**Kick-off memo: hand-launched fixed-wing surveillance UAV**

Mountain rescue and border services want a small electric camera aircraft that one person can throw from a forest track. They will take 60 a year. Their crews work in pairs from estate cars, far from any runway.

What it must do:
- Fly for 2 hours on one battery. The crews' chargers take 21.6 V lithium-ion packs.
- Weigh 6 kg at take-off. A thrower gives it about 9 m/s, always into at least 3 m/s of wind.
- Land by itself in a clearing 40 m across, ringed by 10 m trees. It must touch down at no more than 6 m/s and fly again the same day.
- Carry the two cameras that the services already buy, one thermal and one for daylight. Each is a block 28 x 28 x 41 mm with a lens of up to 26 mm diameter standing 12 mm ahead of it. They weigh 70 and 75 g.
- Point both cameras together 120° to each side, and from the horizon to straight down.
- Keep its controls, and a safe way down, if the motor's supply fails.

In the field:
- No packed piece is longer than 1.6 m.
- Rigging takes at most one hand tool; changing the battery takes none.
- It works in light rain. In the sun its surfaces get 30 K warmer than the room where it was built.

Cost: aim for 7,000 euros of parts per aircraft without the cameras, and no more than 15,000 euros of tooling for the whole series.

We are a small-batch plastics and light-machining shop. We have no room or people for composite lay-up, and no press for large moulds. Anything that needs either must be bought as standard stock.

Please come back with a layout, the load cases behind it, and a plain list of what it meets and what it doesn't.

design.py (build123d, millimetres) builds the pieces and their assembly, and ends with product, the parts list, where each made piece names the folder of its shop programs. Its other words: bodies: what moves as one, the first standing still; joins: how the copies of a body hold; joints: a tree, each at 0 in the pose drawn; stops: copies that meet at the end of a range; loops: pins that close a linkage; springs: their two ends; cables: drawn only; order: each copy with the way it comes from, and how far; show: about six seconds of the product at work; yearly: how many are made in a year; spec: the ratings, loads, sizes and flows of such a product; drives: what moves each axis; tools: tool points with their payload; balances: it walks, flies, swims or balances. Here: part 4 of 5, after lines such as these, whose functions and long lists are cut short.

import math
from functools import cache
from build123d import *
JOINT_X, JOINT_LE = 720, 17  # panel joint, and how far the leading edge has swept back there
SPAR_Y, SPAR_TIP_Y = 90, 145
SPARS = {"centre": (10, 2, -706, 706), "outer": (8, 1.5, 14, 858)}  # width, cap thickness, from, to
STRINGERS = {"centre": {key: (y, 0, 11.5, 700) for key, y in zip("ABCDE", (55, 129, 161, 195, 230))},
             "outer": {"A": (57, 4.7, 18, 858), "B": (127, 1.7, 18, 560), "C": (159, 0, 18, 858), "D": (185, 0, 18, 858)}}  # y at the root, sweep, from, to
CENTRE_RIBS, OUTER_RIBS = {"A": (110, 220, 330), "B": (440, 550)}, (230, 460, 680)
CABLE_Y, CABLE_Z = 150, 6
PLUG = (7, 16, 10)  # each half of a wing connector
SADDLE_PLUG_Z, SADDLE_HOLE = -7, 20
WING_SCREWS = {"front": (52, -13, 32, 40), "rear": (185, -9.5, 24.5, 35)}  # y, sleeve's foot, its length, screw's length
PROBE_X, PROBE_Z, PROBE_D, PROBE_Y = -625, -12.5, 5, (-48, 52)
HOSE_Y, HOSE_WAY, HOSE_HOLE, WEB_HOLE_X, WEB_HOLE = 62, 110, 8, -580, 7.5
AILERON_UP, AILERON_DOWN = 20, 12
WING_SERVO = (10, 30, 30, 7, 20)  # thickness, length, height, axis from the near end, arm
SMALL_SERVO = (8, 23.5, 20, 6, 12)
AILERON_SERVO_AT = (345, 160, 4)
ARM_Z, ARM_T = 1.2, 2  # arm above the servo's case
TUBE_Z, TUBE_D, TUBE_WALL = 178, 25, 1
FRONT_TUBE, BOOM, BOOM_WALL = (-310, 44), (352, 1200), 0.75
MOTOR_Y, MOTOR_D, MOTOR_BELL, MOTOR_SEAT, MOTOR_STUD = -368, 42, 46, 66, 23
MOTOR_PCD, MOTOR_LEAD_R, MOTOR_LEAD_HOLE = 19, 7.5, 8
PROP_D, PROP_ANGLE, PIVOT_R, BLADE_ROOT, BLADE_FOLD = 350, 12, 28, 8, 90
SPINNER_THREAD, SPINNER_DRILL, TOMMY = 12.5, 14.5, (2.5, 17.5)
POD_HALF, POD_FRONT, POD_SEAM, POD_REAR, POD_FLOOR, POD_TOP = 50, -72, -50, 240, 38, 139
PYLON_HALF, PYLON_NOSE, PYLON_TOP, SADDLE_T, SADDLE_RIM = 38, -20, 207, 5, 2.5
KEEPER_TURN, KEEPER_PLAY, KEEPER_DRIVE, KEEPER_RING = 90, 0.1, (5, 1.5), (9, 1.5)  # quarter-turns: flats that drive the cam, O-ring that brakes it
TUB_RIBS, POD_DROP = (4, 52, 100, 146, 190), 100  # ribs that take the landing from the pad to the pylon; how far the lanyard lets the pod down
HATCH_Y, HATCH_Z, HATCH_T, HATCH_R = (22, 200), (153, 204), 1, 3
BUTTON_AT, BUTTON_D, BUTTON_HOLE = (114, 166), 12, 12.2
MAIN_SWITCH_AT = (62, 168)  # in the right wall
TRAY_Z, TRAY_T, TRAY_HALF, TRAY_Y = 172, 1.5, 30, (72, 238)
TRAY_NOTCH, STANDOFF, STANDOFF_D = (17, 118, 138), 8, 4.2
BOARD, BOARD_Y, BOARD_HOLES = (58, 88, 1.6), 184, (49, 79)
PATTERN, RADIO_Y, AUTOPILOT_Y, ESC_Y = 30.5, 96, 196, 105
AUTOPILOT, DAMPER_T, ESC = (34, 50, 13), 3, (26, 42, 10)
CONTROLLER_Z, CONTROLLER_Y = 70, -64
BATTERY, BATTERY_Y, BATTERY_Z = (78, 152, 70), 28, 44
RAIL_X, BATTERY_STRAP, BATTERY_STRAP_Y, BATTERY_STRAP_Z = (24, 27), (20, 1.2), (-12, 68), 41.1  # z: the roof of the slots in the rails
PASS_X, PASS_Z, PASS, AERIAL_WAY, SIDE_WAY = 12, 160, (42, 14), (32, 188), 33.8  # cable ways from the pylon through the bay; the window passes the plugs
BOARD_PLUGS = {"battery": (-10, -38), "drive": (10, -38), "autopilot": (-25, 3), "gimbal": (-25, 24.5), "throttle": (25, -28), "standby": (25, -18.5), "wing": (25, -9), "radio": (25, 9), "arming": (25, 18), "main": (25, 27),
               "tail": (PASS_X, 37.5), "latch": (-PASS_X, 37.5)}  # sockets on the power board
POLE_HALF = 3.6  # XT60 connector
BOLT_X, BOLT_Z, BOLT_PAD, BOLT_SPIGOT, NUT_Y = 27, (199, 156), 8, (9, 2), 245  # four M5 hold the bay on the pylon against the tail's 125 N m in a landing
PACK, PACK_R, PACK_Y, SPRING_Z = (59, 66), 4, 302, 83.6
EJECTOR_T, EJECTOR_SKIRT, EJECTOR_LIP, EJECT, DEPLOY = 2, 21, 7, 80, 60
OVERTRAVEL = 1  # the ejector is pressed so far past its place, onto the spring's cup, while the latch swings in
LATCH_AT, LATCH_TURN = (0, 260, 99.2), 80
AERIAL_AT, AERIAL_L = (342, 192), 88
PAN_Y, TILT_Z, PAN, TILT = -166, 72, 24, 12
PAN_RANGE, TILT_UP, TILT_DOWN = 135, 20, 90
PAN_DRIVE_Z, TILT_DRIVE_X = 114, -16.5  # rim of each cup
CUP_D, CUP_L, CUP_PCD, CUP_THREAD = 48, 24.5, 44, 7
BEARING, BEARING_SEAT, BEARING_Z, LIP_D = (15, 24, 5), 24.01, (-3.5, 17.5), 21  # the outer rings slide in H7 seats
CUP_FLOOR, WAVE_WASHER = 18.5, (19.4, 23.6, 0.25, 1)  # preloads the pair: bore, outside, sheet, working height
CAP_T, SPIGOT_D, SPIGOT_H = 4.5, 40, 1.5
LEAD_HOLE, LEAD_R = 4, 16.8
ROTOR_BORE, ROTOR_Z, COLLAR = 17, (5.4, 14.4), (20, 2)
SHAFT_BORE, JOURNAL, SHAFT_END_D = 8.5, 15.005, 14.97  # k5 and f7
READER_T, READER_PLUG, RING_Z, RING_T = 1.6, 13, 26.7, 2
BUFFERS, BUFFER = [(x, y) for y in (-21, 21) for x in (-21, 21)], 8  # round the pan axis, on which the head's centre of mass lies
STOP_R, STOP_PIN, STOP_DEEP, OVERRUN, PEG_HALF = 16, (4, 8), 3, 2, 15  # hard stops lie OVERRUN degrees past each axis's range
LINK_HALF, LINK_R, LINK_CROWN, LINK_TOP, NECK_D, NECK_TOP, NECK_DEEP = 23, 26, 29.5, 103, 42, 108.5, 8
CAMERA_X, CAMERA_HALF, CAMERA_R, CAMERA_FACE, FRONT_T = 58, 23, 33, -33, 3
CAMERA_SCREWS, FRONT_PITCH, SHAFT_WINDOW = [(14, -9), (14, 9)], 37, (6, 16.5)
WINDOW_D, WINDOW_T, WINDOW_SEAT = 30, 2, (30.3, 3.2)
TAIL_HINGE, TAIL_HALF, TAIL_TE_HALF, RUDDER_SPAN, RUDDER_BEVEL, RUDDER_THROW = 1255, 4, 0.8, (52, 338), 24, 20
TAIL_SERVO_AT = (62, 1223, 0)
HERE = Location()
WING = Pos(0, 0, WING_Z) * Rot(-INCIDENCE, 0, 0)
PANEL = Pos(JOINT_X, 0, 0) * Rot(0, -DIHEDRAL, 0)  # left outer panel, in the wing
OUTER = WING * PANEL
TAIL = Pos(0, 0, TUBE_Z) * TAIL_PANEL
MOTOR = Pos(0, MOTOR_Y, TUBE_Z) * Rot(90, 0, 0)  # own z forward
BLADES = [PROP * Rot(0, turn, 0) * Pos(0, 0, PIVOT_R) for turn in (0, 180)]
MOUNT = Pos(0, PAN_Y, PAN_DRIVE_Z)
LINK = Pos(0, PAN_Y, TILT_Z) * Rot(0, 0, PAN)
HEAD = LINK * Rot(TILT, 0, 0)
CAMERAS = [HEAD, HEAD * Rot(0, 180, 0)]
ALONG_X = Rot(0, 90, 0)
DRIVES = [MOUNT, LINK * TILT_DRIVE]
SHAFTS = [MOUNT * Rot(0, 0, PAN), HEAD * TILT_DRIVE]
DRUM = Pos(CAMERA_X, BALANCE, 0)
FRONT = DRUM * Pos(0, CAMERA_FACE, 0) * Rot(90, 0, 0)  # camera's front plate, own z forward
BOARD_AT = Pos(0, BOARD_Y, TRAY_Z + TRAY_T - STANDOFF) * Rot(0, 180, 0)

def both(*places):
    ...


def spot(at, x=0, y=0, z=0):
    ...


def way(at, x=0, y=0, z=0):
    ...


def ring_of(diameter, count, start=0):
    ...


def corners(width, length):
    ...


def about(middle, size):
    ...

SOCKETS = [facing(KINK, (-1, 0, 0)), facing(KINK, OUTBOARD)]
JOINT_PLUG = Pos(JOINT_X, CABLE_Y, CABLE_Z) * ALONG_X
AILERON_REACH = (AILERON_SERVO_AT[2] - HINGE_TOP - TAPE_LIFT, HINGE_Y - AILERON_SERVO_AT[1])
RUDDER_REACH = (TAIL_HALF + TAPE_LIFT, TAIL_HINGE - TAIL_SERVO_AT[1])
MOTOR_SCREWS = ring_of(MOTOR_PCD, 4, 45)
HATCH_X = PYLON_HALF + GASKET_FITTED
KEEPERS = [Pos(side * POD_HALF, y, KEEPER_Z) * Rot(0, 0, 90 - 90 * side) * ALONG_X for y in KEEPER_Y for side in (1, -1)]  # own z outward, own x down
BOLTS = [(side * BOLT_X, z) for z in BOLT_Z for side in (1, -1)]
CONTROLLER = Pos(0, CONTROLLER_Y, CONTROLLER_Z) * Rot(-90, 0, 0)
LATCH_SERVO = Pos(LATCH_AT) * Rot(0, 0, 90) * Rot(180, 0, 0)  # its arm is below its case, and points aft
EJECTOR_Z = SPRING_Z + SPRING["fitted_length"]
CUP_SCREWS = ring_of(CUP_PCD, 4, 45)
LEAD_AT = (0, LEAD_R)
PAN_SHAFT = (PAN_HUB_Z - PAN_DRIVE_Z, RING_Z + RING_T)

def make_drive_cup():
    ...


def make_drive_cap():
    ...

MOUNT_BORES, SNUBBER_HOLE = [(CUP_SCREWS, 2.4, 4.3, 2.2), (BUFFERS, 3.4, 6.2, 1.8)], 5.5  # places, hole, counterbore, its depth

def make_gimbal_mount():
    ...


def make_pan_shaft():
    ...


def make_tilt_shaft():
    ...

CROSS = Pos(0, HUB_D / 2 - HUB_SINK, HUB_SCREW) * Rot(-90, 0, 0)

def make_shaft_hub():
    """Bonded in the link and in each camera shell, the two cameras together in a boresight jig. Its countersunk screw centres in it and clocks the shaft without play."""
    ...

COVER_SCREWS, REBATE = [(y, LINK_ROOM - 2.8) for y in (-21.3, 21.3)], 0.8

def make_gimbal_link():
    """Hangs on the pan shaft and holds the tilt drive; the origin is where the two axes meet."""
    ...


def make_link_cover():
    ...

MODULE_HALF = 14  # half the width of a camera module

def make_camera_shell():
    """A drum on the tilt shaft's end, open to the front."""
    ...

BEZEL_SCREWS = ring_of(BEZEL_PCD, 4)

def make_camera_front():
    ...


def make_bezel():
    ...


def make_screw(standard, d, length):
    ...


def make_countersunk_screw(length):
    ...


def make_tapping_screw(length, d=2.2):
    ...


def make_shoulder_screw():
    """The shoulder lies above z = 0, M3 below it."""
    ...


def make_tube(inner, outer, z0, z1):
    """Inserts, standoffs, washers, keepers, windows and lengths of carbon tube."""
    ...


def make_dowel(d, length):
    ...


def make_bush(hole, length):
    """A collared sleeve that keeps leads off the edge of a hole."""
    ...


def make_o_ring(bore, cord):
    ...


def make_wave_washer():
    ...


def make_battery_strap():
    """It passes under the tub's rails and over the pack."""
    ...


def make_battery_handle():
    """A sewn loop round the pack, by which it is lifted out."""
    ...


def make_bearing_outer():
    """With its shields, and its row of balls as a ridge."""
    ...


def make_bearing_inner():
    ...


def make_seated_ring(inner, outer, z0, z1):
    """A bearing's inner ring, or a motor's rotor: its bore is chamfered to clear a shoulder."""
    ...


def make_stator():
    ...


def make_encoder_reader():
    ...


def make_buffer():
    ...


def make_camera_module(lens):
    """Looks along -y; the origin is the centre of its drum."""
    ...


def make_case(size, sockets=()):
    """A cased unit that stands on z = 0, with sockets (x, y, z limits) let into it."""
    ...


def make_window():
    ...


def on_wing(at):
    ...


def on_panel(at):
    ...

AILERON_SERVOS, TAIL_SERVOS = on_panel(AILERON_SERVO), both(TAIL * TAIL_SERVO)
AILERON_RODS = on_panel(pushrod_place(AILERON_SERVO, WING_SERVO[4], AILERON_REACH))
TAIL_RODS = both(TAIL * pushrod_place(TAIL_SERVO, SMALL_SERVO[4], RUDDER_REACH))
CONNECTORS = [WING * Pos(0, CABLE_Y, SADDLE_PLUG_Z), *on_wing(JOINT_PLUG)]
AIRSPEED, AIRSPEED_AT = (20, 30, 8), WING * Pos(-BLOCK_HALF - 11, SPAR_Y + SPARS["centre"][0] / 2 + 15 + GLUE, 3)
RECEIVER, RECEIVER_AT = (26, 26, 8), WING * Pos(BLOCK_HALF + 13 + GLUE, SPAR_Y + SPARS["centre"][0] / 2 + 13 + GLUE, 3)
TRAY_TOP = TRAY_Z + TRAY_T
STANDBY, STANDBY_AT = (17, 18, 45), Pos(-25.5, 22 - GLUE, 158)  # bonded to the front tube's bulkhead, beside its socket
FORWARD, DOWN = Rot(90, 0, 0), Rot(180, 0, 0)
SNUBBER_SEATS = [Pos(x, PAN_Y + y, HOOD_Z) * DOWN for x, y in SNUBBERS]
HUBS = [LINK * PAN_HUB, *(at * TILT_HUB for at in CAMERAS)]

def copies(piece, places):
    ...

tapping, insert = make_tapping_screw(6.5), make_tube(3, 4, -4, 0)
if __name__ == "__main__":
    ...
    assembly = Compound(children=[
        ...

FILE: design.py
        *copies(insert, [*(MOUNT * Pos(x, y, BUFFER) * DOWN for x, y in BUFFERS), *(CONTROLLER * Pos(x, y, 0) for x, y in corners(PATTERN, PATTERN))]),  # Nose insert
        Pos(0, BATTERY_Y, BATTERY_Z) * make_case(BATTERY, [((-8, 8), (BATTERY[1] / 2 - 4, BATTERY[1]), (50, 58))]),  # Battery-1
        Pos(0, BATTERY_Y, 0) * make_battery_handle(),  # Battery handle-1
        *copies(make_battery_strap(), [Pos(0, y, 0) for y in BATTERY_STRAP_Y]),  # Battery strap
        # gimbal
        MOUNT * make_gimbal_mount(),  # Gimbal mount-1
        *copies(make_buffer(), [MOUNT * Pos(x, y, 0) for x, y in BUFFERS]),  # Gimbal buffer
        *copies(make_screw("ISO7380", 3, 6), [MOUNT * Pos(x, y, MOUNT_BORES[1][3] - CAP_T) * DOWN for x, y in BUFFERS]),  # Buffer screw
        *copies(make_tube(3, 4, -6, 0), SNUBBER_SEATS),  # Snubber insert
        *copies(make_shoulder_screw(), SNUBBER_SEATS),  # Snubber
        MOUNT * Pos(0, -STOP_R, NECK_TOP - STOP_DEEP + 0.5 - PAN_DRIVE_Z) * make_dowel(*STOP_PIN),  # Pan stop pin-1
        *copies(make_drive_cup(), DRIVES),  # Drive cup
        DRIVES[1] * make_drive_cap(),  # Drive cap-1
        *copies(make_screw("ISO4762", 2, 8), [MOUNT * Pos(x, y, MOUNT_BORES[0][3] - CAP_T) * DOWN for x, y in CUP_SCREWS]),  # Pan cup screw
        *copies(make_screw("ISO4762", 2, 12), [DRIVES[1] * Pos(x, y, -LINK_HALF - TILT_DRIVE_X) * DOWN for x, y in CUP_SCREWS]),  # Tilt cup screw
        *copies(make_stator(), DRIVES),  # Gimbal stator
        *copies(make_seated_ring(ROTOR_BORE, 24.7, *ROTOR_Z), SHAFTS),  # Gimbal rotor
        *copies(make_bearing_outer(), [at * Pos(0, 0, z) for at in DRIVES for z in BEARING_Z]),  # Bearing outer ring
        *copies(make_bearing_inner(), [at * Pos(0, 0, z) for at in SHAFTS for z in BEARING_Z]),  # Bearing inner ring
        *copies(make_wave_washer(), [at * Pos(0, 0, BEARING_Z[1] + BEARING[2]) for at in DRIVES]),  # Wave washer
        *copies(make_encoder_reader(), DRIVES),  # Encoder reader
        *copies(make_tube(BEARING[0], 24, RING_Z, RING_Z + RING_T), SHAFTS),  # Encoder ring
        *copies(make_bush(LEAD_HOLE, CUP_L - CUP_FLOOR + 0.5), [at * Pos(*LEAD_AT, CUP_L) for at in DRIVES]),  # Lead bush
        *copies(make_bush(SHAFT_BORE, 2), [SHAFTS[0] * Pos(0, 0, PAN_SHAFT[1]), SHAFTS[0] * Pos(0, 0, PAN_SHAFT[0]) * DOWN]),  # Shaft bush

        HEAD * Pos(SHAFT_WINDOW[1], 0, SHAFT_END_D / 2) * make_bush(SHAFT_WINDOW[0], 4.5),  # Window bush-1
        SHAFTS[0] * make_pan_shaft(),  # Pan shaft-1
        SHAFTS[1] * make_tilt_shaft(),  # Tilt shaft-1
        LINK * make_gimbal_link(),  # Gimbal link-1
        LINK * make_link_cover(),  # Link cover-1
        *copies(tapping, [LINK * Pos(LINK_HALF, y, z) * ALONG_X for y, z in COVER_SCREWS]),  # Link cover screw
        *copies(make_shaft_hub(), HUBS),  # Shaft hub
        *copies(make_countersunk_screw(6), [at * CROSS for at in HUBS]),  # Cross screw
        *copies(make_camera_shell(), CAMERAS),  # Camera shell
        CAMERAS[0] * DRUM * make_camera_module(24),  # Thermal camera-1
        CAMERAS[1] * DRUM * make_camera_module(26),  # Day camera-1
        *copies(make_screw("ISO4762", 2, 8), [at * DRUM * Pos(4 - CAMERA_HALF, y, z) * Rot(0, -90, 0) for at in CAMERAS for y, z in CAMERA_SCREWS]),  # Camera screw
        *copies(make_camera_front(), [at * FRONT for at in CAMERAS]),  # Camera front
        *copies(make_tapping_screw(9.5), [at * FRONT * Pos(x, y, FRONT_T) for at in CAMERAS for x, y in corners(FRONT_PITCH, FRONT_PITCH)]),  # Camera front screw
        *copies(make_bezel(), [at * FRONT * Pos(0, 0, FRONT_T) for at in CAMERAS]),  # Bezel
        *copies(make_screw("ISO4762", 2, 6), [at * FRONT * Pos(x, y, 0) * DOWN for at in CAMERAS for x, y in BEZEL_SCREWS]),  # Bezel screw
        CAMERAS[0] * FRONT * make_window(),  # Thermal window-1
        CAMERAS[1] * FRONT * make_window(),  # Day window-1
        *copies(make_o_ring(26, 1.5), [at * FRONT * Pos(0, 0, FRONT_T + (WINDOW_T + WINDOW_SEAT[1]) / 2) for at in CAMERAS]),  # Window seal
    ])


# ---------------------------------------------------------------- product
WING_GREY, TAIL_GREY, POD_GREY, HEAD_GREY = "#dde1e4 paint", "#b6c1c6 paint", "#8f989e paint", "#cdd4d8 paint"
ALUMINIUM, NYLON = "aluminium 6061-T6", "white plastic"


def made(material, finish, *names):
    return {name: {"folder": name.lower().replace(" ", "_"), "material": material, "finish": finish} for name in names}


def standard(size, *names, **more):
    return {name: {"bought": size, **more} for name in names}


def unit(name, material, finish, grams, **more):
    return {"bought": name, "material": material, "finish": finish, "grams": grams, **more}


def thread(d, pitch, start, end, male=False):
    return {"male": male, "d": d, "pitch": pitch, "from": list(start), "to": list(end)}


def carbon(name, grams):
    return unit(name, "carbon fibre", "#1c1d1f plastic", grams)


def thumb_screw(length, grams):
    return unit(f"knurled thumb screw M5 x {length}, with collar and locking patch, head 20 x 11.5", "stainless steel 303", "blackened steel", grams, threads=[thread(5, 0.8, (0, 0, 0), (0, 0, -length), True)])


MOTOR_NAME = "brushless outrunner motor 3530, 320 KV, 22 V 750 W, shaft M6"
WING_SERVO_NAME = "digital wing servo 10 mm, metal gears 250:1, 6 V 1 A, 0.7 N m"
SMALL_SERVO_NAME = "digital wing servo 8 mm, metal gears 250:1, 6 V 0.6 A, 0.45 N m"
TORQUE_MOTOR = "frameless torque motor 40 x 8, bore 17, 0.1 N m"
ENCODER = "absolute magnetic ring encoder, bore 15, 17 bit, 5 V"
CAMERA_THREADS = [thread(2, 0.4, (-MODULE_HALF, y, z), (4 - MODULE_HALF, y, z)) for y, z in CAMERA_SCREWS]

PIECES = {
    **made("ABS", WING_GREY, "Centre upper skin", "Centre lower skin", "Left upper skin", "Left lower skin", "Right upper skin", "Right lower skin", "Aileron", "Servo cover"),
    **made("ABS", NYLON, "Centre nose strip", "Left nose strip", "Right nose strip"),
    **made("spruce", "spruce", "Centre web", "Outer web"),
    **made("foam", "#7fbfa0 plastic", "Centre rib A", "Centre rib B", "Outer rib A", "Outer rib B", "Outer rib C", "Closing web", *(f"{panel.title()} stringer {key}" for panel, keys in STRINGERS.items() for key in keys)),
    **made("foam", "#232323 plastic", "Hatch gasket", "Autopilot damper", "Lid plug"),
    **made("foam", "#3b3b37 plastic", "Belly pad"),
    **made("rubber NR", "black rubber", "Ejector pad"),
    **made("PA12", NYLON, "Front saddle block", "Rear saddle block", "Left servo frame", "Right servo frame", "Ejector", "Boom bung", "Nut block", "Keeper cam", "Aileron rib"),
    **made("PA12", "black plastic", "Aileron horn", "Ruddervator horn", "Pod keeper", "Saddle"),
    **made("PA12", WING_GREY, "Left end rib", "Right end rib", "Left root rib", "Right root rib", "Left wing tip", "Right wing tip", "Probe mast"),
    **made("PA12", TAIL_GREY, "Tail fitting", "Left stabiliser", "Right stabiliser", "Left ruddervator", "Right ruddervator", "Parachute bay", "Parachute lid"),
    **made("PA12", POD_GREY, "Pylon", "Pod tub", "Pod nose", "Gimbal link", "Link cover"),
    **made("PA12", HEAD_GREY, "Camera shell", "Camera front"),
    **made(ALUMINIUM, "aluminium", "Front sleeve", "Rear sleeve", "Motor housing", "Spinner", "Gimbal mount", "Drive cup", "Drive cap", "Pan shaft", "Tilt shaft", "Shaft hub"),
    **made("alloy steel 42CrMo4", "zinc steel", "Wing joiner"),
    **made(ALUMINIUM, "black anodised", "Bezel"),
    **made("aluminium 7075-T6", "aluminium", "Yoke"),
    **made("aluminium 5052-H32", "aluminium", "Avionics tray"),
    **made("aluminium 5052-H32", "black anodised", "Tail strap"),
    **made("aluminium 5052-H32", POD_GREY, "Side hatch"),
    **made("stainless steel 304", "stainless steel", "Aileron pushrod", "Tail pushrod", "Ejector spring"),
    **made("FR4", "green", "Power board"),
    "Centre upper cap": carbon("pultruded carbon strip 10 x 2", 44),
    "Centre lower cap": carbon("pultruded carbon strip 10 x 2", 44),
    "Outer upper cap": carbon("pultruded carbon strip 8 x 1.5", 16),
    "Outer lower cap": carbon("pultruded carbon strip 8 x 1.5", 16),
    "Joiner socket": carbon("mandrel-wound carbon tube 18 x 16, 120 long", 10),
    "Front tube": carbon("roll-wrapped carbon tube 25 x 23, 354 long, supplied with one cross hole", 42),
    "Tail boom": carbon("roll-wrapped carbon tube 25 x 23.5, 848 long", 75),
    "Boom ferrule": carbon("roll-wrapped carbon tube 23.3 x 21.5, ground, 60 long", 5.9),
    "Tail rod": carbon("pultruded carbon rod 6, 150 long", 6.6),
    "Bridle pin": unit("hardened dowel pin 6 m6 x 20, ISO 8734, stainless", "hardened stainless steel 420", "stainless steel", 4.4),
    "Blade": carbon("folding propeller blade 14 x 14, carbon, 8 mm root, 3 mm pivot", 12),
    "Aileron hinge tape": unit("polyester hinge tape 16 x 0.15", "PET", WING_GREY, 3, flexible=True),
    "Tail hinge tape": unit("polyester hinge tape 16 x 0.15", "PET", TAIL_GREY, 1, flexible=True),
    "Front wing screw": thumb_screw(WING_SCREWS["front"][3], 19),
    "Rear wing screw": thumb_screw(WING_SCREWS["rear"][3], 18.5),
    "Wing insert": unit("flanged brass heat-set insert M5 x 8, flange 8 x 1", "brass", "brass", 0.9, threads=[thread(5, 0.8, (0, 0, 0), (0, 0, -9))]),
    "Panel lock screw": unit("knurled thumb screw M3 x 16, low, head 12 x 2.5, with locking patch", "stainless steel 303", "stainless steel", 3, threads=[thread(3, 0.5, (0, 0, 0), (0, 0, -16), True)]),
    **{f"{where} {half}": unit(f"keyed connector, 8 poles, 5 A: {half}", "PA6", "green plastic", 2) for where in ("Wing", "Tail") for half in ("plug", "socket")},
    "Air probe": unit("pitot-static probe 5 x 100", "aluminium", "black anodised", 4),
    "Airspeed sensor": unit("differential pressure airspeed sensor, CAN, 5 V 0.2 W", "ABS", "black plastic", 6),
    "Satellite receiver": unit("satellite receiver with patch aerial and compass, CAN, 5 V 0.4 W", "ABS", "black plastic", 12),
    "Aileron servo": unit(WING_SERVO_NAME, "aluminium", "black anodised", 23),
    "Aileron servo arm": unit(WING_SERVO_NAME, "aluminium", "black anodised", 1),
    "Small servo": unit(SMALL_SERVO_NAME, "aluminium", "black anodised", 8),
    "Small servo arm": unit(SMALL_SERVO_NAME, "aluminium", "black anodised", 1),
    "Pushrod keeper": unit("toothed push-on clip for 2.5 mm wire", "spring steel", "blackened steel", 0.05, flexible=True),
    "Motor stator": unit(MOTOR_NAME, "copper on silicon steel", "copper", 150, threads=[thread(3, 0.5, (x, y, 0), (x, y, 5)) for x, y in MOTOR_SCREWS]),
    "Motor bell": unit(MOTOR_NAME, "aluminium and steel", "#4a4842 paint", 115, threads=[thread(6, 1, (0, 0, MOTOR_SEAT + 8), (0, 0, MOTOR_SEAT + MOTOR_STUD), True)]),
    "Speed controller": unit("brushless speed controller with propeller brake, 25 V 40 A", "aluminium", "black anodised", 32),
    "Autopilot": unit("autopilot with gyros, accelerometers and barometer, 5 V 2 W", "ABS", "#2b2f36 plastic", 34),
    "Radio": unit("data and video radio board, 2.4 GHz, 12 V 5 W", "FR4", "blue plastic", 22),
    "Gimbal controller": unit("two-axis gimbal controller with video encoder, 12 to 26 V 4 W", "FR4", "blue plastic", 20),
    **{name: unit("sealed latching push switch, 12 mm, 36 V 2 A", "PA6", "black plastic", 4, threads=[thread(BUTTON_D, 0.75, (0, 0, 0), (0, 0, -6), True)]) for name in ("Arming button", "Main switch")},
    "Button nut": unit("panel nut M12 x 0.75, 14 across flats", "brass", "nickel", 1, threads=[thread(BUTTON_D, 0.75, (0, 0, 0), (0, 0, -2))]),
    "Aerial": unit("whip aerial 2.4 GHz with right-angle lead", "TPU", "#3a3c3e plastic", 6),
    "Battery": unit("lithium-ion pack 6S5P, 21.6 V 17.5 Ah, with protection and thermistor", "lithium-ion cells", "blue plastic", 1560),
    "Standby battery": unit("lithium-ion pouch pack 3S, 11.1 V 0.3 Ah, 20 C", "lithium-ion cells", "blue plastic", 28),
    "Battery strap": unit("hook-and-loop strap 20 x 360", "fabric", "black fabric", 4),
    "Battery handle": unit("endless polyester webbing loop 15 x 310", "fabric", "orange fabric", 3),
    "Parachute": unit("annular parachute 1.5 m, 5.3 m/s at 6.9 kg, with pilot chute and two-leg bridle, packed in its bag", "fabric", "orange plastic", 170),
    "Gimbal buffer": unit("rubber buffer mount 8 x 8 M3, stud and tapped hole", "rubber NR", "black rubber", 2, threads=[thread(3, 0.5, (0, 0, 0), (0, 0, 4)), thread(3, 0.5, (0, 0, BUFFER), (0, 0, BUFFER + 6), True)]),
    "Snubber": unit("shoulder screw 4 x 8, M3, 12.9", "alloy steel 12.9", "blackened steel", 1.9, threads=[thread(3, 0.5, (0, 0, -1.5), (0, 0, -7), True)]),
    "Wave washer": unit("wave spring washer for bearing 6802, 23.6 x 19.4 x 0.25, 1.8 free, 25 N", "spring steel", "bright steel", 0.3, flexible=True),
    "Gimbal stator": unit(TORQUE_MOTOR, "copper on silicon steel", "copper", 59.5),
    "Gimbal rotor": unit(TORQUE_MOTOR, "steel ring with neodymium magnets", "nickel", 22.4),
    "Lead bush": unit("collared nylon sleeve 4 x 6.5", "PA6", NYLON, 0.1),
    "Shaft bush": unit("collared nylon sleeve 8.5 x 2", "PA6", NYLON, 0.1),
    "Window bush": unit("collared nylon sleeve 6 x 4.5", "PA6", NYLON, 0.1),
    "Encoder reader": unit(ENCODER, "FR4", "green plastic", 2),
    "Encoder ring": unit(ENCODER, "steel", "blackened steel", 4),
    "Thermal camera": unit("thermal camera core 640 x 512 with 19 mm lens, 5 V 1 W", "aluminium", "black anodised", 70, threads=CAMERA_THREADS),
    "Day camera": unit("day camera block with zoom lens and inertial sensor, 5 V 2 W", "aluminium", "black anodised", 75, threads=CAMERA_THREADS),
    "Thermal window": unit("germanium window 30 x 2", "germanium", "#2c3138 clear", 7.5),
    "Day window": unit("coated glass window 30 x 2", "glass", "clear", 3.5),
    **standard("ORING 26x1.5", "Window seal"),
    **standard("ORING 9x1.5", "Keeper friction ring"),
    **standard("BEARING 6802", "Bearing outer ring", "Bearing inner ring"),
    **standard("INSERT M3x4", "Panel lock insert", "Pylon insert", "Keeper insert", "Nose insert", "Boom clamp insert", "Collar insert"),
    **standard("INSERT M3x6", "Snubber insert"),
    **standard("STANDOFF M3x8", "Standoff"),
    **standard("TAPPING 2.2x6.5", "Servo cover screw", "Tail strap screw", "Link cover screw"),
    **standard("TAPPING 2.2x9.5", "Camera front screw"),
    **standard("TAPPING 2.9x22", "Ejector stop screw"),
    **standard("ISO7380 M3x6", "Hatch screw", "Tray screw", "Board screw", "Buffer screw"),
    **standard("ISO7380 M3x10", "Collar screw"),
    **standard("ISO10642 M3x10", "Keeper screw", finish="blackened steel"),
    **standard("ISO10642 M3x6", "Cross screw"),
    **standard("ISO4762 M3x8", "Motor screw"),
    **standard("ISO4762 M3x16", "Boom clamp screw"),
    **standard("ISO4762 M3x22", "Blade pivot"),
    **standard("ISO4762 M5x20", "Bay bolt"),
    **standard("ISO4032 M5", "Bay nut"),
    **standard("ISO7089 M5", "Bay washer"),
    **standard("ISO4762 M2x6", "Bezel screw"),
    **standard("ISO4762 M2x8", "Pan cup screw", "Camera screw"),
    **standard("ISO4762 M2x12", "Tilt cup screw"),
    **standard("ISO10511 M3", "Blade nut"),
    **standard("ISO7089 M6", "Propeller washer"),
    **standard("ISO2338 4x30", "Incidence pin"),
    **standard("ISO2338 4x8", "Pan stop pin"),
    **standard("ISO2338 3x24", "Tail pin"),
}
PIECES["Spinner"]["threads"] = [thread(6, 1, (0, 0, 0), (0, 0, SPINNER_THREAD))]
# Screws that are opened in the field have a locking patch, and the blade pivots lock nuts; the spinner and all other screws in metal get medium threadlocker.


def named(piece, *numbers):
    return [f"{piece}-{n}" for n in numbers or (1,)]


def each(piece, count, start=1):
    return named(piece, *range(start, start + count))


def hinge(name, on, moves, at, axis, span=None, **more):
    return {"name": name, "type": "hinge", "on": on, "moves": moves, "at": spot(at), "axis": way(at, *axis), **({"range": span} if span else {}), **more}


def drive(joint, fixed, moving, rated, peak, speed):
    return {"joint": joint, "by": [fixed, moving], "rated": rated, "peak": peak, "speed": speed}


def join(how, base, *others):
    return [[other, base, how] for other in others]


def put(names, direction=None, travel=40, **more):
    step = {"put": [names] if isinstance(names, str) else names, **more}
    return {**step, "from": list(direction), "travel": travel} if direction else step


def group(name, *steps):
    return {"group": name, "steps": list(steps)}


def back(direction):
    return [-v for v in direction]


UP, BELOW, LEFT, RIGHT, AHEAD, AFT = (0, 0, 1), (0, 0, -1), (1, 0, 0), (-1, 0, 0), (0, -1, 0), (0, 1, 0)
WING_UP, WING_AFT = way(WING, z=1), way(WING, y=1)
SIDES = [(1, "Left", 1), (2, "Right", -1)]  # copy number, name, sign of x

BODIES = {
    "airframe": ["Pylon-1"],
    "propeller": ["Motor bell-1", "Yoke-1", "Propeller washer-1", "Spinner-1", *each("Blade pivot", 2), *each("Blade nut", 2)],
    "upper blade": ["Blade-1"],
    "lower blade": ["Blade-2"],
    "pod": ["Pod tub-1", "Pod nose-1", "Belly pad-1", "Battery-1", "Battery handle-1", *each("Battery strap", 2), *each("Nose insert", 8), "Gimbal controller-1", *each("Board screw", 4, 9),
            "Gimbal mount-1", *each("Gimbal buffer", 4), *each("Buffer screw", 4), *each("Snubber insert", 2), *each("Snubber", 2), "Pan stop pin-1", "Drive cup-1", *each("Pan cup screw", 4),
            "Gimbal stator-1", *each("Bearing outer ring", 2), "Wave washer-1", "Encoder reader-1", "Lead bush-1"],
    **{f"keeper {n}": [f"{piece}-{n}" for piece in ("Pod keeper", "Keeper cam", "Keeper insert", "Keeper screw", "Keeper friction ring")] for n in range(1, 5)},
    "gimbal link": ["Gimbal link-1", "Shaft hub-1", "Wave washer-2", "Link cover-1", *each("Link cover screw", 2), "Pan shaft-1", "Gimbal rotor-1", "Encoder ring-1", *each("Bearing inner ring", 2), "Cross screw-1", *each("Shaft bush", 2), "Drive cup-2", "Lead bush-2", "Drive cap-1",
                    "Gimbal stator-2", "Encoder reader-2", *each("Bearing outer ring", 2, 3), *each("Tilt cup screw", 4)],
    "camera head": ["Tilt shaft-1", *each("Shaft hub", 2, 2), "Window bush-1", "Gimbal rotor-2", "Encoder ring-2", *each("Bearing inner ring", 2, 3), *each("Cross screw", 2, 2), *each("Camera shell", 2), "Thermal camera-1", "Day camera-1",
                    *each("Camera screw", 4), *each("Camera front", 2), *each("Camera front screw", 8), *each("Bezel", 2), *each("Bezel screw", 8), "Thermal window-1", "Day window-1", *each("Window seal", 2)],
    "latch": ["Small servo arm-3"],
    "lid": ["Parachute lid-1", "Lid plug-1"],
    "ejector": ["Ejector-1", *each("Ejector pad", 2)],
    "parachute": ["Parachute-1"],
}
JOINTS = [
    hinge("propeller", "airframe", "propeller", MOTOR, (0, 0, 1)),
    *(hinge(f"{name} fold", "propeller", name, at, (-1, 0, 0), [0, BLADE_FOLD], holds_by="load") for name, at in zip(("upper blade", "lower blade"), BLADES)),
    # With its four keepers turned the pod comes off for a fresh battery, and hangs on its lanyard.
    {"name": "pod", "type": "slide", "on": "airframe", "moves": "pod", "at": [0, BATTERY_Y, POD_TOP], "axis": [0, 0, -1], "range": [0, POD_DROP], "comes_out": True, "lifted": True,
     "holds_by": ["Keeper cam-1", "Pylon-1"], "after": {f"keeper {n}": KEEPER_TURN for n in range(1, 5)}},
    *(hinge(f"keeper {n}", "pod", f"keeper {n}", at, (0, 0, -1), [0, KEEPER_TURN], holds_by=[f"Keeper friction ring-{n}", "Pod tub-1"]) for n, at in enumerate(KEEPERS, 1)),
    hinge("pan", "pod", "gimbal link", MOUNT, (0, 0, 1), [-PAN_RANGE - PAN, PAN_RANGE - PAN]),
    hinge("tilt", "gimbal link", "camera head", LINK, (1, 0, 0), [-TILT_UP - TILT, TILT_DOWN - TILT]),
    hinge("latch", "airframe", "latch", LATCH_SERVO, (0, 0, -1), [0, LATCH_TURN]),
    {"name": "lid", "type": "slide", "on": "airframe", "moves": "lid", "at": [0, PACK_Y, PYLON_TOP], "axis": [0, 0, 1], "range": [0, EJECT + DEPLOY], "comes_out": True, "holds_by": ["Lid plug-1", "Parachute bay-1"]},
    {"name": "eject", "type": "slide", "on": "airframe", "moves": "ejector", "at": [0, PACK_Y, EJECTOR_Z], "axis": [0, 0, 1], "range": [-OVERTRAVEL, EJECT], "holds_by": ["Small servo arm-3", "Ejector-1"],
     "after": {"latch": LATCH_TURN, "lid": EJECT + DEPLOY}},
    {"name": "deploy", "type": "slide", "on": "ejector", "moves": "parachute", "at": [0, PACK_Y, EJECTOR_Z + EJECTOR_T], "axis": [0, 0, 1], "range": [0, DEPLOY], "comes_out": True, "holds_by": "load",
     "after": {"latch": LATCH_TURN, "lid": EJECT + DEPLOY, "eject": EJECT}},
]
STOPS = [
    *({"joint": f"{name} fold", "at": end, "between": [f"Blade-{n}", "Yoke-1"]} for n, name in ((1, "upper blade"), (2, "lower blade")) for end in (0, BLADE_FOLD)),
    {"joint": "pod", "at": 0, "between": ["Pod tub-1", "Pylon-1"]},
    *({"joint": f"keeper {n}", "at": end, "between": [f"Keeper cam-{n}", "Pylon-1"]} for n in range(1, 5) for end in (0, KEEPER_TURN)),
    {"joint": "lid", "at": 0, "between": ["Parachute lid-1", "Parachute bay-1"]},
    {"joint": "eject", "at": -OVERTRAVEL, "between": ["Ejector-1", "Parachute bay-1"]},
    *({"joint": "eject", "at": EJECT, "between": [f"Ejector pad-{n}", f"Ejector stop screw-{n}"]} for n in (1, 2)),
    {"joint": "deploy", "at": 0, "between": ["Parachute-1", "Ejector-1"]},
]
DRIVE_LIST = [
    drive("propeller", "Motor stator-1", "Motor bell-1", 0.7, 0.95, 39000),  # 0.03 N m per A: 24 A and 33 A
    drive("pan", "Gimbal stator-1", "Gimbal rotor-1", 0.1, 0.28, 120),
    drive("tilt", "Gimbal stator-2", "Gimbal rotor-2", 0.1, 0.28, 120),
    drive("latch", "Small servo-3", "Small servo arm-3", 0.25, 0.45, 400),
]
LOOPS = []


def control_surface(name, members, servo, arm, rod_name, keepers, tape, at, rod_at, size, reach, turn, span, torques):
    """A servo, its pushrod and the surface that they move; positive is trailing edge up."""
    side = math.copysign(1, at.position.X)
    axis = (0, 0, turn * side)
    BODIES.update({name: members, f"{name} arm": [arm], f"{name} rod": [rod_name, *keepers]})
    JOINTS.extend([
        hinge(f"{name} servo", "airframe", f"{name} arm", at, axis, span),
        hinge(f"{name} rod", f"{name} arm", f"{name} rod", rod_at * Pos(0, 0, ARM_Z + ARM_T / 2), axis),
        hinge(name, "airframe", name, at * Pos(side * reach[0], reach[1], 0), axis, span, flexes=tape),
    ])
    LOOPS.append({"between": [name, f"{name} rod"], "at": spot(rod_at, 0, math.hypot(*reach), ARM_Z + ARM_T / 2), "axis": way(rod_at, z=1)})
    DRIVE_LIST.append(drive(f"{name} servo", servo, arm, *torques, 400))


for n, side, _ in SIDES:
    control_surface(f"{side.lower()} aileron", [f"Aileron-{n}", f"Aileron horn-{n}", *each("Aileron rib", 3, 3 * n - 2)], f"Aileron servo-{n}", f"Aileron servo arm-{n}", f"Aileron pushrod-{n}", each("Pushrod keeper", 2, 2 * n - 1),
                    f"Aileron hinge tape-{n}", AILERON_SERVOS[n - 1], AILERON_RODS[n - 1], WING_SERVO, AILERON_REACH, 3 - 2 * n, [-AILERON_DOWN, AILERON_UP], (0.4, 0.7))
    control_surface(f"{side.lower()} ruddervator", [f"{side} ruddervator-1", f"Ruddervator horn-{n}"], f"Small servo-{n}", f"Small servo arm-{n}", f"Tail pushrod-{n}", each("Pushrod keeper", 2, 2 * n + 3),
                    f"Tail hinge tape-{n}", TAIL_SERVOS[n - 1], TAIL_RODS[n - 1], SMALL_SERVO, RUDDER_REACH, 2 * n - 3, [-RUDDER_THROW, RUDDER_THROW], (0.25, 0.45))

CENTRE_RIB_COPIES = [name for kind, places in CENTRE_RIBS.items() for name in each(f"Centre rib {kind}", 2 * len(places))]
CENTRE_STRINGER_COPIES = [name for key in STRINGERS["centre"] for name in each(f"Centre stringer {key}", 2)]
JOINS = [
    *join("glue", "Centre web-1", "Centre upper cap-1", "Centre lower cap-1", *CENTRE_RIB_COPIES, "Front saddle block-1", "Rear saddle block-1", "Left end rib-1", "Right end rib-1", "Airspeed sensor-1", "Satellite receiver-1"),
    *(pair for level in ("upper", "lower") for pair in join("glue", f"Centre {level} skin-1", f"Centre {level} cap-1", "Centre nose strip-1", *CENTRE_RIB_COPIES, *CENTRE_STRINGER_COPIES, "Left end rib-1", "Right end rib-1")),
    *join("glue", "Centre lower skin-1", "Centre upper skin-1", "Front saddle block-1", "Rear saddle block-1", "Probe mast-1"),
    ["Air probe-1", "Probe mast-1", "glue"],
    *join("glue", "Front saddle block-1", "Front sleeve-1", "Bridle pin-2", "Rear saddle block-1"),
    *join("glue", "Rear saddle block-1", "Rear sleeve-1", "Wing plug-1"),
    *join("glue", "Pylon-1", "Wing socket-1", "Saddle-1", "Front tube-1", "Standby battery-1"),
    *join("press", "Pylon-1", *each("Wing insert", 2), *each("Pylon insert", 12)),
    *join("glue", "Side hatch-1", "Hatch gasket-1"),
    *join("press", "Avionics tray-1", *each("Standoff", 8)),
    *join("glue", "Avionics tray-1", "Autopilot damper-1", "Speed controller-1"),
    ["Autopilot-1", "Autopilot damper-1", "glue"],
    ["Nut block-1", "Front tube-1", "glue"],
    ["Collar insert-1", "Nut block-1", "press"],
    *join("glue", "Parachute bay-1", "Bridle pin-1", "Aerial-1", "Small servo-3", "Tail socket-1"),
    ["Lid plug-1", "Parachute lid-1", "glue"],
    *join("glue", "Ejector-1", *each("Ejector pad", 2)),
    ["Boom ferrule-1", "Tail boom-1", "glue"],
    *join("glue", "Boom bung-1", "Tail boom-1", "Boom ferrule-1", "Tail plug-1"),
    ["Boom clamp insert-1", "Parachute bay-1", "press"],
    ["Tail boom-1", "Parachute bay-1", "clamp"],
    *join("glue", "Tail fitting-1", "Tail boom-1", *each("Tail rod", 2), *each("Tail pin", 2)),
    *join("glue", "Pod tub-1", "Pod nose-1", "Belly pad-1"),
    *([f"Keeper insert-{n}", f"Keeper cam-{n}", "press"] for n in range(1, 5)),
    *join("press", "Pod nose-1", *each("Nose insert", 8), *each("Snubber insert", 2)),
    ["Battery handle-1", "Battery-1", "glue"],
    *join("tie", "Battery-1", *each("Battery strap", 2)),
    *([f"Shaft hub-{n}", shell, "glue"] for n, shell in enumerate(["Gimbal link-1", *each("Camera shell", 2)], 1)),
    ["Pan stop pin-1", "Gimbal mount-1", "glue"],
    *join("glue", "Pan shaft-1", *each("Shaft bush", 2)),
    ["Window bush-1", "Tilt shaft-1", "glue"],
]
for n, shaft in ((1, "Pan shaft-1"), (2, "Tilt shaft-1")):
    JOINS += [*join("glue", f"Drive cup-{n}", f"Gimbal stator-{n}", f"Encoder reader-{n}", f"Lead bush-{n}"),
              *join("glue", shaft, f"Gimbal rotor-{n}", f"Encoder ring-{n}"), *join("press", shaft, *each("Bearing inner ring", 2, 2 * n - 1))]
for n, side, _ in SIDES:
    ribs, root, tip = [f"Outer rib {k}-{n}" for k in "ABC"], f"{side} root rib-1", f"{side} wing tip-1"
    JOINS += [
        *join("glue", f"{side} end rib-1", "Centre upper cap-1", "Centre lower cap-1", f"Joiner socket-{n}", f"Wing socket-{n + 1}"),
        [f"Panel lock insert-{n}", f"{side} end rib-1", "press"],
        *join("glue", f"Outer web-{n}", f"Outer upper cap-{n}", f"Outer lower cap-{n}", *ribs, root, f"{side} servo frame-1"),
        *join("glue", f"Closing web-{n}", *ribs),
        *(pair for level in ("upper", "lower") for pair in join("glue", f"{side} {level} skin-1", f"Outer {level} cap-{n}", f"{side} nose strip-1", *ribs,
                                                                *(f"Outer stringer {key}-{n}" for key in STRINGERS["outer"]), f"Closing web-{n}", root, tip)),
        [f"{side} upper skin-1", f"{side} lower skin-1", "glue"],
        *join("glue", root, f"Outer upper cap-{n}", f"Outer lower cap-{n}", f"Joiner socket-{n + 2}", *named("Incidence pin", n, n + 2), f"Wing plug-{n + 1}"),
        [f"Wing joiner-{n}", f"Joiner socket-{n + 2}", "glue"],
        [f"Aileron servo-{n}", f"{side} servo frame-1", "glue"],
        *join("glue", f"Aileron hinge tape-{n}", f"{side} upper skin-1", f"Aileron-{n}"),
        *join("glue", f"Aileron-{n}", f"Aileron horn-{n}", *each("Aileron rib", 3, 3 * n - 2)),
        *join("clamp", f"Aileron pushrod-{n}", *each("Pushrod keeper", 2, 2 * n - 1)),
        [f"Small servo-{n}", f"{side} stabiliser-1", "glue"],
        *join("glue", f"Tail hinge tape-{n}", f"{side} stabiliser-1", f"{side} ruddervator-1"),
        [f"Ruddervator horn-{n}", f"{side} ruddervator-1", "glue"],
        *join("clamp", f"Tail pushrod-{n}", *each("Pushrod keeper", 2, 2 * n + 3)),
    ]


# ---------------------------------------------------------------- order of assembly
def centre_panel_steps():
    below = back(WING_UP)
    ends = [step for n, side, sign in SIDES for step in (
        group(f"{side} end", put(f"{side} end rib-1"), put(f"Panel lock insert-{n}", WING_UP, 15), put(f"Joiner socket-{n}", (sign, 0, 0), 130), put(f"Wing socket-{n + 1}", (sign, 0, 0), 15)),
        put(f"@{side} end", (sign, 0, 0), 140))]
    return group(
        "centre panel", put("Centre web-1"), put("Centre upper cap-1", WING_UP), put("Centre lower cap-1", below),
        put(CENTRE_RIB_COPIES, WING_AFT), put("Rear saddle block-1", WING_AFT), put("Front saddle block-1", back(WING_AFT)), put("Bridle pin-2", LEFT, 25), put("Wing plug-1", below),
        put(["Airspeed sensor-1", "Satellite receiver-1"], below), *ends,
        put("Centre lower skin-1", below), put(CENTRE_STRINGER_COPIES, WING_UP), put("Centre nose strip-1", WING_UP), put("Centre upper skin-1", WING_UP), put(["Front sleeve-1", "Rear sleeve-1"], WING_UP),
        put("Probe mast-1", below), put("Air probe-1", back(WING_AFT)))


def outer_panel_steps(n, side, sign):
    at, socket = on_panel(HERE)[n - 1], on_wing(SOCKETS[1])[n - 1]
    up, below, aft, out = way(at, z=1), way(at, z=-1), way(at, y=1), way(at, x=sign)
    return group(
        f"{side} panel", put(f"Outer web-{n}"), put(f"Outer upper cap-{n}", up), put(f"Outer lower cap-{n}", below),
        put([f"Outer rib {k}-{n}" for k in "ABC"], aft), put(f"{side} servo frame-1", aft, 20), put(f"Closing web-{n}", aft),
        group(f"{side} root", put(f"{side} root rib-1"), put(f"Joiner socket-{n + 2}", way(socket, z=-1), 130), put(f"Wing joiner-{n}", way(socket, z=-1), 130),
              put([*named("Incidence pin", n, n + 2), f"Wing plug-{n + 1}"], (-sign, 0, 0), 20)),
        put(f"@{side} root", way(socket, z=-1), 140), put(f"{side} lower skin-1", below),
        put([f"Outer stringer {key}-{n}" for key in STRINGERS["outer"]], up), put(f"{side} nose strip-1", up), put(f"{side} upper skin-1", up), put(f"{side} wing tip-1", out, 20),
        put([f"Aileron servo-{n}", f"Aileron servo arm-{n}"], below), put(f"Servo cover-{n}", below), put(named("Servo cover screw", n, n + 2), below, 10),
        group(f"{side} aileron", put(f"Aileron-{n}"), put(f"Aileron rib-{3 * n - 1}", back(out), 360), put(f"Aileron rib-{3 * n - 2}", back(out), 15), put(f"Aileron rib-{3 * n}", out, 15)),
        put(f"@{side} aileron", aft, 60), put(f"Aileron hinge tape-{n}", up), put(f"Aileron horn-{n}", below),
        put(f"Aileron pushrod-{n}", out, 12), put(each("Pushrod keeper", 2, 2 * n - 1), back(out), 4))


def tail_steps():
    steps = [put("Tail fitting-1")]
    for n, side, sign in SIDES:
        at = both(TAIL)[n - 1]
        up, aft, out = way(at, z=1), way(at, y=1), way(at, x=sign)
        steps += [
            put([f"Tail rod-{n}", f"Tail pin-{n}"], out, 50),
            group(f"{side} tail panel", put(f"{side} stabiliser-1"), put([f"Small servo-{n}", f"Small servo arm-{n}"], back(out)), put(f"{side} ruddervator-1", aft, 80),
                  put(f"Tail hinge tape-{n}", up), put(f"Ruddervator horn-{n}", up), put(f"Tail pushrod-{n}", back(out), 12), put(each("Pushrod keeper", 2, 2 * n + 3), out, 4)),
            put(f"@{side} tail panel", out, 130), put(f"Tail strap-{n}", up, 10), put(named("Tail strap screw", n, n + 2), up, 10)]
    return group("tail", *steps, put("Tail boom-1", AHEAD, 100), put("Boom ferrule-1", AHEAD, 70), put("Boom bung-1", AHEAD, 20), put("Tail plug-1", AHEAD, 25))


def drive_steps(n, cap, shaft):
    """One gimbal drive, up to its cup screws. Both bearings are pressed on by their inner rings, and then slide into their seats."""
    up = way(DRIVES[n - 1], z=1)
    bearing = lambda k: [f"Bearing outer ring-{k}", f"Bearing inner ring-{k}"]
    return [
        put(cap), group(f"{shaft} rotor", put(shaft), put(f"Gimbal rotor-{n}", back(up)), put(bearing(2 * n - 1), back(up), 30), put(bearing(2 * n), up, 45)), put(f"@{shaft} rotor", up),
        put(f"Wave washer-{n}", up), group(f"cup {n}", put(f"Drive cup-{n}"), put(f"Gimbal stator-{n}", back(up), 30), put([f"Encoder reader-{n}", f"Lead bush-{n}"], up, 10)),
        put(f"@cup {n}", up, 60), put(f"Encoder ring-{n}", up, 30)]


def camera_steps(n, kind):
    at = CAMERAS[n - 1]
    ahead, out = way(at, y=-1), way(at, x=1)
    return [
        group(f"{kind} front", put(f"Bezel-{n}"), put(f"Window seal-{n}", back(ahead), 10), put(f"{kind} window-1", back(ahead), 10), put(f"Camera front-{n}", back(ahead), 10),
              put(each("Bezel screw", 4, 4 * n - 3), back(ahead), 10)),
        group(f"{kind} drum", put(f"Camera shell-{n}"), put(f"Shaft hub-{n + 1}", path=[way(at, x=18), way(at, y=-50)]), put(f"{kind} camera-1", ahead, 60),
              put(each("Camera screw", 2, 2 * n - 1), back(out), 15), put(f"@{kind} front", ahead, 10), put(each("Camera front screw", 4, 4 * n - 3), ahead, 14)),
        put(f"@{kind} drum", out, 20), put(f"Cross screw-{n + 1}", back(ahead), 10)]


def gimbal_steps():
    """The pan drive is hung in the pod's nose first, while a driver still reaches its screws."""
    across = way(LINK, x=1)
    return [
        group("pan drive", *drive_steps(1, "Gimbal mount-1", "Pan shaft-1"), put(each("Pan cup screw", 4), BELOW, 12), put("Shaft bush-1", UP, 6), put(["Shaft bush-2", "Pan stop pin-1"], BELOW, 8)),
        put(each("Gimbal buffer", 4), BELOW, 20), put("@pan drive", BELOW, 40), put([*each("Buffer screw", 4), *each("Snubber", 2)], BELOW, 18),
        group("tilt drive", *drive_steps(2, "Drive cap-1", "Tilt shaft-1"), put("Window bush-1", way(HEAD, z=1), 8)),
        group("link", put("Gimbal link-1"), put("Shaft hub-1", path=[[0, 0, -12], way(LINK, x=50)]), put("@tilt drive", across, 70), put(each("Tilt cup screw", 4), back(across), 15),
              put("Link cover-1", across, 20), put(each("Link cover screw", 2), across, 10)),
        put("@link", BELOW, 15), put("Cross screw-1", way(LINK, y=1), 25), *camera_steps(1, "Thermal"), *camera_steps(2, "Day")]


def bay_steps():
    nuts = [put(piece, path=[[-math.copysign(BOLT_X - 10, x), 0, 0], [0, 0, -3], [0, -20, 0]]) for n, (x, _) in enumerate(BOLTS, 1) for piece in (f"Bay washer-{n + 4}", f"Bay nut-{n}")]
    bolts = [step for n in range(1, len(BOLTS) + 1) for step in (
        put(f"Bay washer-{n}", path=[[0, -24, 0], [0, 0, -80]]), put(f"Bay bolt-{n}", path=[[0, -37, 0], [0, 0, -80]]))]
    return [
        group("bay", put("Parachute bay-1"), *nuts, put("Boom clamp insert-1", RIGHT, 25), put("Aerial-1", LEFT, 10), put("Tail socket-1", AFT, 65), put("Bridle pin-1", RIGHT, 55),
              put("Ejector spring-1", UP, 130), group("ejector", put("Ejector-1"), put(each("Ejector pad", 2), UP, 10)), put("@ejector", UP, 130),
              put("Ejector stop screw-1", LEFT, 28), put("Ejector stop screw-2", RIGHT, 28), put(["Small servo-3", "Small servo arm-3"], AHEAD, 40)),
        put("@bay", AFT, 10), *bolts]


def keeper_steps():
    """The cams lie in their hangers while the pod is first put on; from then on they stay with their keepers."""
    outward = {n: way(at, z=1) for n, at in enumerate(KEEPERS, 1)}
    cams = [step for n, out in outward.items() for step in (group(f"cam {n}", put(f"Keeper cam-{n}"), put(f"Keeper insert-{n}", back(out), 10)), put(f"@cam {n}", out, 12))]
    keepers = [step for n, out in outward.items() for step in (
        group(f"keeper {n}", put(f"Pod keeper-{n}"), put(f"Keeper friction ring-{n}", back(out), 8)), put(f"@keeper {n}", out, 10), put(f"Keeper screw-{n}", out, 14))]
    return [*cams, put("@pod", BELOW, 60), *keepers]


ORDER = [
    put("Pylon-1"), put(each("Wing insert", 2), back(WING_UP), 70), put("Wing socket-1", WING_UP, 15), put(each("Pylon insert", 4), BELOW, 40), put(each("Pylon insert", 8, 5), LEFT, 10),
    *bay_steps(),
    group("avionics", put("Avionics tray-1"), put(each("Standoff", 4), BELOW, 12), put(each("Standoff", 4, 5), UP, 12), put("Speed controller-1", BELOW), put("Power board-1", BELOW),
          put(each("Board screw", 4), BELOW, 10), put("Radio-1", UP), put(each("Board screw", 4, 5), UP, 10), put("Autopilot damper-1", UP), put("Autopilot-1", UP)),
    put("@avionics", path=[[0, -15, 0], [0, 0, -90]]), put(each("Tray screw", 4), BELOW, 40), put("Standby battery-1", path=[[0, -3, 0], [0, 0, -90]]), put("Main switch-1", RIGHT, 25), put("Button nut-2", path=[[20, 0, 0], [0, 0, -50]]),
    group("hatch", put("Side hatch-1"), put("Hatch gasket-1", RIGHT, 10), put("Arming button-1", LEFT, 25), put("Button nut-1", RIGHT, 20)), put("@hatch", LEFT, 30), put(each("Hatch screw", 8), LEFT, 10),
    group("nut", put("Nut block-1"), put("Collar insert-1", UP, 10)), group("nose tube", put("Front tube-1"), put("@nut", AHEAD, 35)), put("@nose tube", AHEAD, 80),
    group("motor", put("Motor housing-1"), put(["Motor stator-1", "Motor bell-1"], AHEAD, 10), put(each("Motor screw", 4), AFT, 125)), put("@motor", AHEAD, 70), put("Collar screw-1", UP, 12),
    tail_steps(), put("@tail", AFT, 60), put("Boom clamp screw-1", LEFT, 35),
    group("pod", put("Pod nose-1"), put([*each("Nose insert", 4), *each("Snubber insert", 2)], BELOW, 15), put(each("Nose insert", 4, 5), AFT, 25), put("Gimbal controller-1", AFT, 30), put(each("Board screw", 4, 9), AFT, 25),
          *gimbal_steps(), put("Pod tub-1", AFT, 15), put("Belly pad-1", BELOW, 10),
          group("pack", put("Battery-1"), put("Battery handle-1", AHEAD, 90)), put("@pack", UP, 110), put(each("Battery strap", 2), in_place="threaded")),
    *keeper_steps(),
    put("Parachute-1", UP, 110), group("lid", put("Parachute lid-1"), put("Lid plug-1", BELOW, 10)), put("@lid", UP, 15),
    put("Saddle-1", UP, 15), centre_panel_steps(), put("@centre panel", WING_UP), put(["Front wing screw-1", "Rear wing screw-1"], WING_UP, 45),
    *(step for n, side, sign in SIDES for step in (outer_panel_steps(n, side, sign), put(f"@{side} panel", (sign, 0, 0), 130), put(f"Panel lock screw-{n}", back(WING_UP), 20))),
    group("propeller", put("Yoke-1"), *(step for n, at in enumerate(BLADES, 1) for step in (
        put(f"Blade-{n}", way(at, z=1), 15), put(f"Blade pivot-{n}", way(at, x=1), 25), put(f"Blade nut-{n}", way(at, x=-1), 10)))),
    put("@propeller", AHEAD, 30), put("Propeller washer-1", AHEAD, 20), put("Spinner-1", AHEAD, 20),
]


# ---------------------------------------------------------------- cables
# The leads into the pod lie in loops that are longer than its lanyard. The motor's leads have bullet plugs in its housing; a loom is drawn as one to three lines
PAIRS = ("red", "blue")  # a supply pair and a CAN pair


def run(d, body, points, at=HERE):
    """A stretch of cable that is fast to one body; its corners are rounded to four diameters where there is room."""
    points = [Vector(spot(at, *p)) for p in points]
    legs = [b - a for a, b in zip(points, points[1:])]
    rooms = [0.48 * leg.length * (1 + (k in (0, len(legs) - 1))) for k, leg in enumerate(legs)]
    stops = [(points[0], legs[0])]
    for k, corner in enumerate(points[1:-1]):
        a, b = legs[k].normalized(), legs[k + 1].normalized()
        reach = min(max(4 * d * math.tan(math.radians(a.get_angle(b)) / 2), 2 * d), rooms[k], rooms[k + 1])
        stops += [(corner - a * reach, a), (corner + b * reach, b)]
    stops.append((points[-1], legs[-1]))
    return [[body, [round(v, 2) for v in p], [round(v, 3) for v in heading.normalized()]] for p, heading in stops]


def cable(d, colour, *runs):
    return {"d": d, "finish": f"{colour} rubber", "through": [stop for stretch in runs for stop in run(d, *stretch)]}


def lead(d, colour, *points, at=HERE, body="airframe"):
    return cable(d, colour, (body, points, at))


def cores(step, *points, at=HERE, colours=("brown", "red", "orange")):
    """Thin wires side by side, a step apart."""
    shifts = [Vector(step) * (k - (len(colours) - 1) / 2) for k in range(len(colours))]
    return [lead(1, colour, *(Vector(p) + shift for p in points), at=at) for colour, shift in zip(colours, shifts)]


def from_board(plug, z, aside=0):
    """From a socket of the power board straight down to z."""
    x, y, face = spot(BOARD_AT, *BOARD_PLUGS[plug], BOARD[2])
    return (x + aside, y, face), (x + aside, y, z)


def from_board_edge(plug, aside=0):
    """From a socket at the board's rear edge through the window into the parachute bay."""
    x, y, face = spot(BOARD_AT, *BOARD_PLUGS[plug], BOARD[2])
    return (x + aside, y, face - 2.5), (x + aside, POD_REAR + 9, PASS_Z)

def drive_cables():
    socket_y, socket_z, esc_z = BATTERY_Y + BATTERY[1] / 2 - 4, BATTERY_Z + 54, TRAY_Z - ESC[2]
    cables = []
    for colour, pole in (("red", -1), ("black", 1)):
        x, y, _ = from_board("battery", 0, pole * POLE_HALF)[0]
        loop = [(x, y + 14, 100), (x, y + 14, 56), (pole * POLE_HALF, socket_y + 24, 56), (pole * POLE_HALF, socket_y + 24, socket_z), (pole * POLE_HALF, socket_y, socket_z)]
        cables += [cable(3.5, colour, ("airframe", from_board("battery", 135, pole * POLE_HALF)), ("pod", loop)),
                   lead(3.5, colour, *from_board("drive", 126, -pole * POLE_HALF), (-6 - pole * POLE_HALF, ESC_Y + 10, 126), (-6 - pole * POLE_HALF, ESC_Y + 10, esc_z))]
    for k, (x, z) in enumerate(ring_of(3.1, 3, -30)):
        z += TUBE_Z - MOTOR_LEAD_R + 0.4
        cables.append(lead(2.5, "black", (4 - 4 * k, ESC_Y - ESC[1] / 2, esc_z + 5), (4 - 4 * k, TRAY_Y[0], esc_z + 5), (x, FRONT_TUBE[1] + 8, z), (x, MOTOR_Y, z)))
    return cables


def avionics_cables():
    radio_z, pilot_y, pilot_z = TRAY_Z + STANDOFF + 4, AUTOPILOT_Y - 22, TRAY_TOP + DAMPER_T + 6.5
    radio_front, radio_rear = about(RADIO_Y, 38)
    notch_y, socket_y, socket_z, over = sum(TRAY_NOTCH[1:]) / 2, CONTROLLER_Y + 4, CONTROLLER_Z + 19, 130
    switch_y, switch_z = MAIN_SWITCH_AT
    saddle, standby = spot(CONNECTORS[0], z=-PLUG[2]), STANDBY_AT.position
    return [
        lead(1.5, "white", *from_board("throttle", 148), (-19, 135, 148), (-20, ESC_Y + 15, 148), (-20, ESC_Y + 15, TRAY_Z - 5), (-ESC[0] / 2, ESC_Y + 15, TRAY_Z - 5)),
        *cores((0, 1.5, 1.5), *from_board("arming", 147), (16, BUTTON_AT[0], 147), (16, *BUTTON_AT), (HATCH_X + HATCH_T - 17, *BUTTON_AT), colours=("red", "black")),
        *cores((1.1, 0, 1.1), *from_board("main", 133), (-30, 190, 133), (-30, 100, 133), (-16, switch_y, 150), (-16, switch_y, switch_z), (17 - PYLON_HALF, switch_y, switch_z), colours=("red", "black")),
        *cores((1.2, 0, 0), *from_board("standby", 143), (-29, notch_y, 143), (-29, standby.Y, 143), (-29, standby.Y, standby.Z), colours=("red", "black")),
        lead(3, "grey", *from_board("autopilot", 136), (24, notch_y, 136), (24, notch_y, pilot_z), (9, 156, pilot_z), (9, pilot_y, pilot_z)),
        *cores((1.2, -1.2, 0), *from_board("radio", 143), (0, 167, 143), (0, 135.5, 143), (0, 135.5, radio_z), (0, radio_rear, radio_z), colours=("red", "black")),
        lead(2, "grey", (5, radio_rear, radio_z), (5, 140, radio_z), (4, 160, pilot_z), (4, pilot_y, pilot_z)),
        lead(1.8, "black", (11, RADIO_Y, radio_z + 1.5), (AERIAL_WAY[0], RADIO_Y, radio_z + 1.5), (AERIAL_WAY[0], 215, AERIAL_WAY[1]), (AERIAL_WAY[0], 250, AERIAL_WAY[1]),
             (SIDE_WAY, 266, AERIAL_WAY[1]), (SIDE_WAY, 310, AERIAL_AT[1]), (SIDE_WAY, AERIAL_AT[0] - 3, AERIAL_AT[1])),
        *cores((0.8, 0.8, 0.8), *from_board("wing", 137), (-24, notch_y, 137), (-24, notch_y, 184), (saddle[0] - 1, saddle[1], 184), (saddle[0] - 1, *saddle[1:])),
        cable(2.5, "black", ("airframe", from_board("gimbal", 135)), ("pod", [(25, 200, 110), (25, 200, 80), (25, 140, 80), (25, 140, over), (7.5, socket_y, over), (7.5, socket_y, socket_z)])),
        cable(2.5, "blue", ("airframe", [(-7.5, radio_front, radio_z), (-7.5, 64, radio_z), (-7.5, 64, 155)]),
              ("pod", [(-7.5, 64, 145), (-7.5, 64, over), (-7.5, 108, over), (-30, 108, over), (-30, -20, over), (-7.5, -42, over), (-7.5, socket_y, over), (-7.5, socket_y, socket_z)])),
        *cores((1.1, 0, 0), *from_board_edge("latch"), (0, LATCH_AT[1], PASS_Z - 15), (0, LATCH_AT[1], LATCH_AT[2] + SMALL_SERVO[2])),
    ]


def tail_cables():
    behind_pack, y, cables = PACK_Y + PACK[1] / 2 + 4, TAIL_SERVO_AT[1] - 12, []
    for at, sign in zip(both(TAIL), (1, -1)):
        z = TUBE_Z + 1.8 * sign
        cables += [*cores((0, 0, 1.1), *from_board_edge("tail", 1.3 * sign), (-SIDE_WAY, 260, z + 9), (-SIDE_WAY, behind_pack, z + 9), (-12, behind_pack, z), (2 * sign, behind_pack, z), (2 * sign, BOOM[0] - PLUG[2], z)),
                   *cores((0, 0, 1.1), (2 * sign, BOOM[0] + PLUG[2], z), (2 * sign, BOOM[0] + 60, z), (2 * sign, BOOM[1] - 60, TUBE_Z + 1.4), (2 * sign, y, TUBE_Z + 1.4), spot(at, sign * TAIL_SERVO_AT[0], y))]
    return cables


def wing_cables():
    plug_top, roof, spar = SADDLE_PLUG_Z + PLUG[2], 11, SPAR_Y + SPARS["centre"][0] / 2
    servo_x, sensor = AILERON_SERVO_AT[0] - WING_SERVO[2], (WING.inverse() * AIRSPEED_AT).position
    cables = [*cores((1.1, 1.1, 0), (1, CABLE_Y - 6, plug_top), (1, CABLE_Y - 6, roof - 1), (21, CABLE_Y - 6, roof - 1), (21, spar + RECEIVER[1], 7), at=WING, colours=PAIRS),
              *cores((-1.1, 1.1, 0), (-1, CABLE_Y - 6, plug_top), (-1, CABLE_Y - 6, roof - 1), (sensor.X, CABLE_Y - 6, roof - 1), (sensor.X, spar + AIRSPEED[1], 7), at=WING, colours=PAIRS)]
    for at, sign in zip(both(OUTER), (1, -1)):
        y, start = CABLE_Y + 1, [spot(PANEL.inverse() * JOINT_PLUG, z=PLUG[2] + more) for more in (0, 15)]
        x, z = PROBE_X + 1.2 * sign, CABLE_Z - 1.2 * sign
        cables += [*cores((0, 1.1, 0), (sign, y, plug_top), (sign, y, roof), (30 * sign, y, roof), (90 * sign, y, CABLE_Z), (sign * (JOINT_X - PLUG[2]), y, CABLE_Z), at=WING),
                   *cores((0, 1.1, 0), *((sign * x, y, z) for x, y, z in (*start, (OUTER_RIBS[0], CABLE_Y, CABLE_Z), (servo_x - 20, CABLE_Y, 4), (servo_x, CABLE_Y, 4))), at=at),
                   lead(2.2, "white", (x, PROBE_Y[1], PROBE_Z), (x, HOSE_Y, PROBE_Z), (x, HOSE_Y, z), (WEB_HOLE_X, HOSE_Y, z), (WEB_HOLE_X, HOSE_WAY, z), (sensor.X - AIRSPEED[0] / 2, HOSE_WAY, z), at=WING)]  # pitot or static hose
    return cables
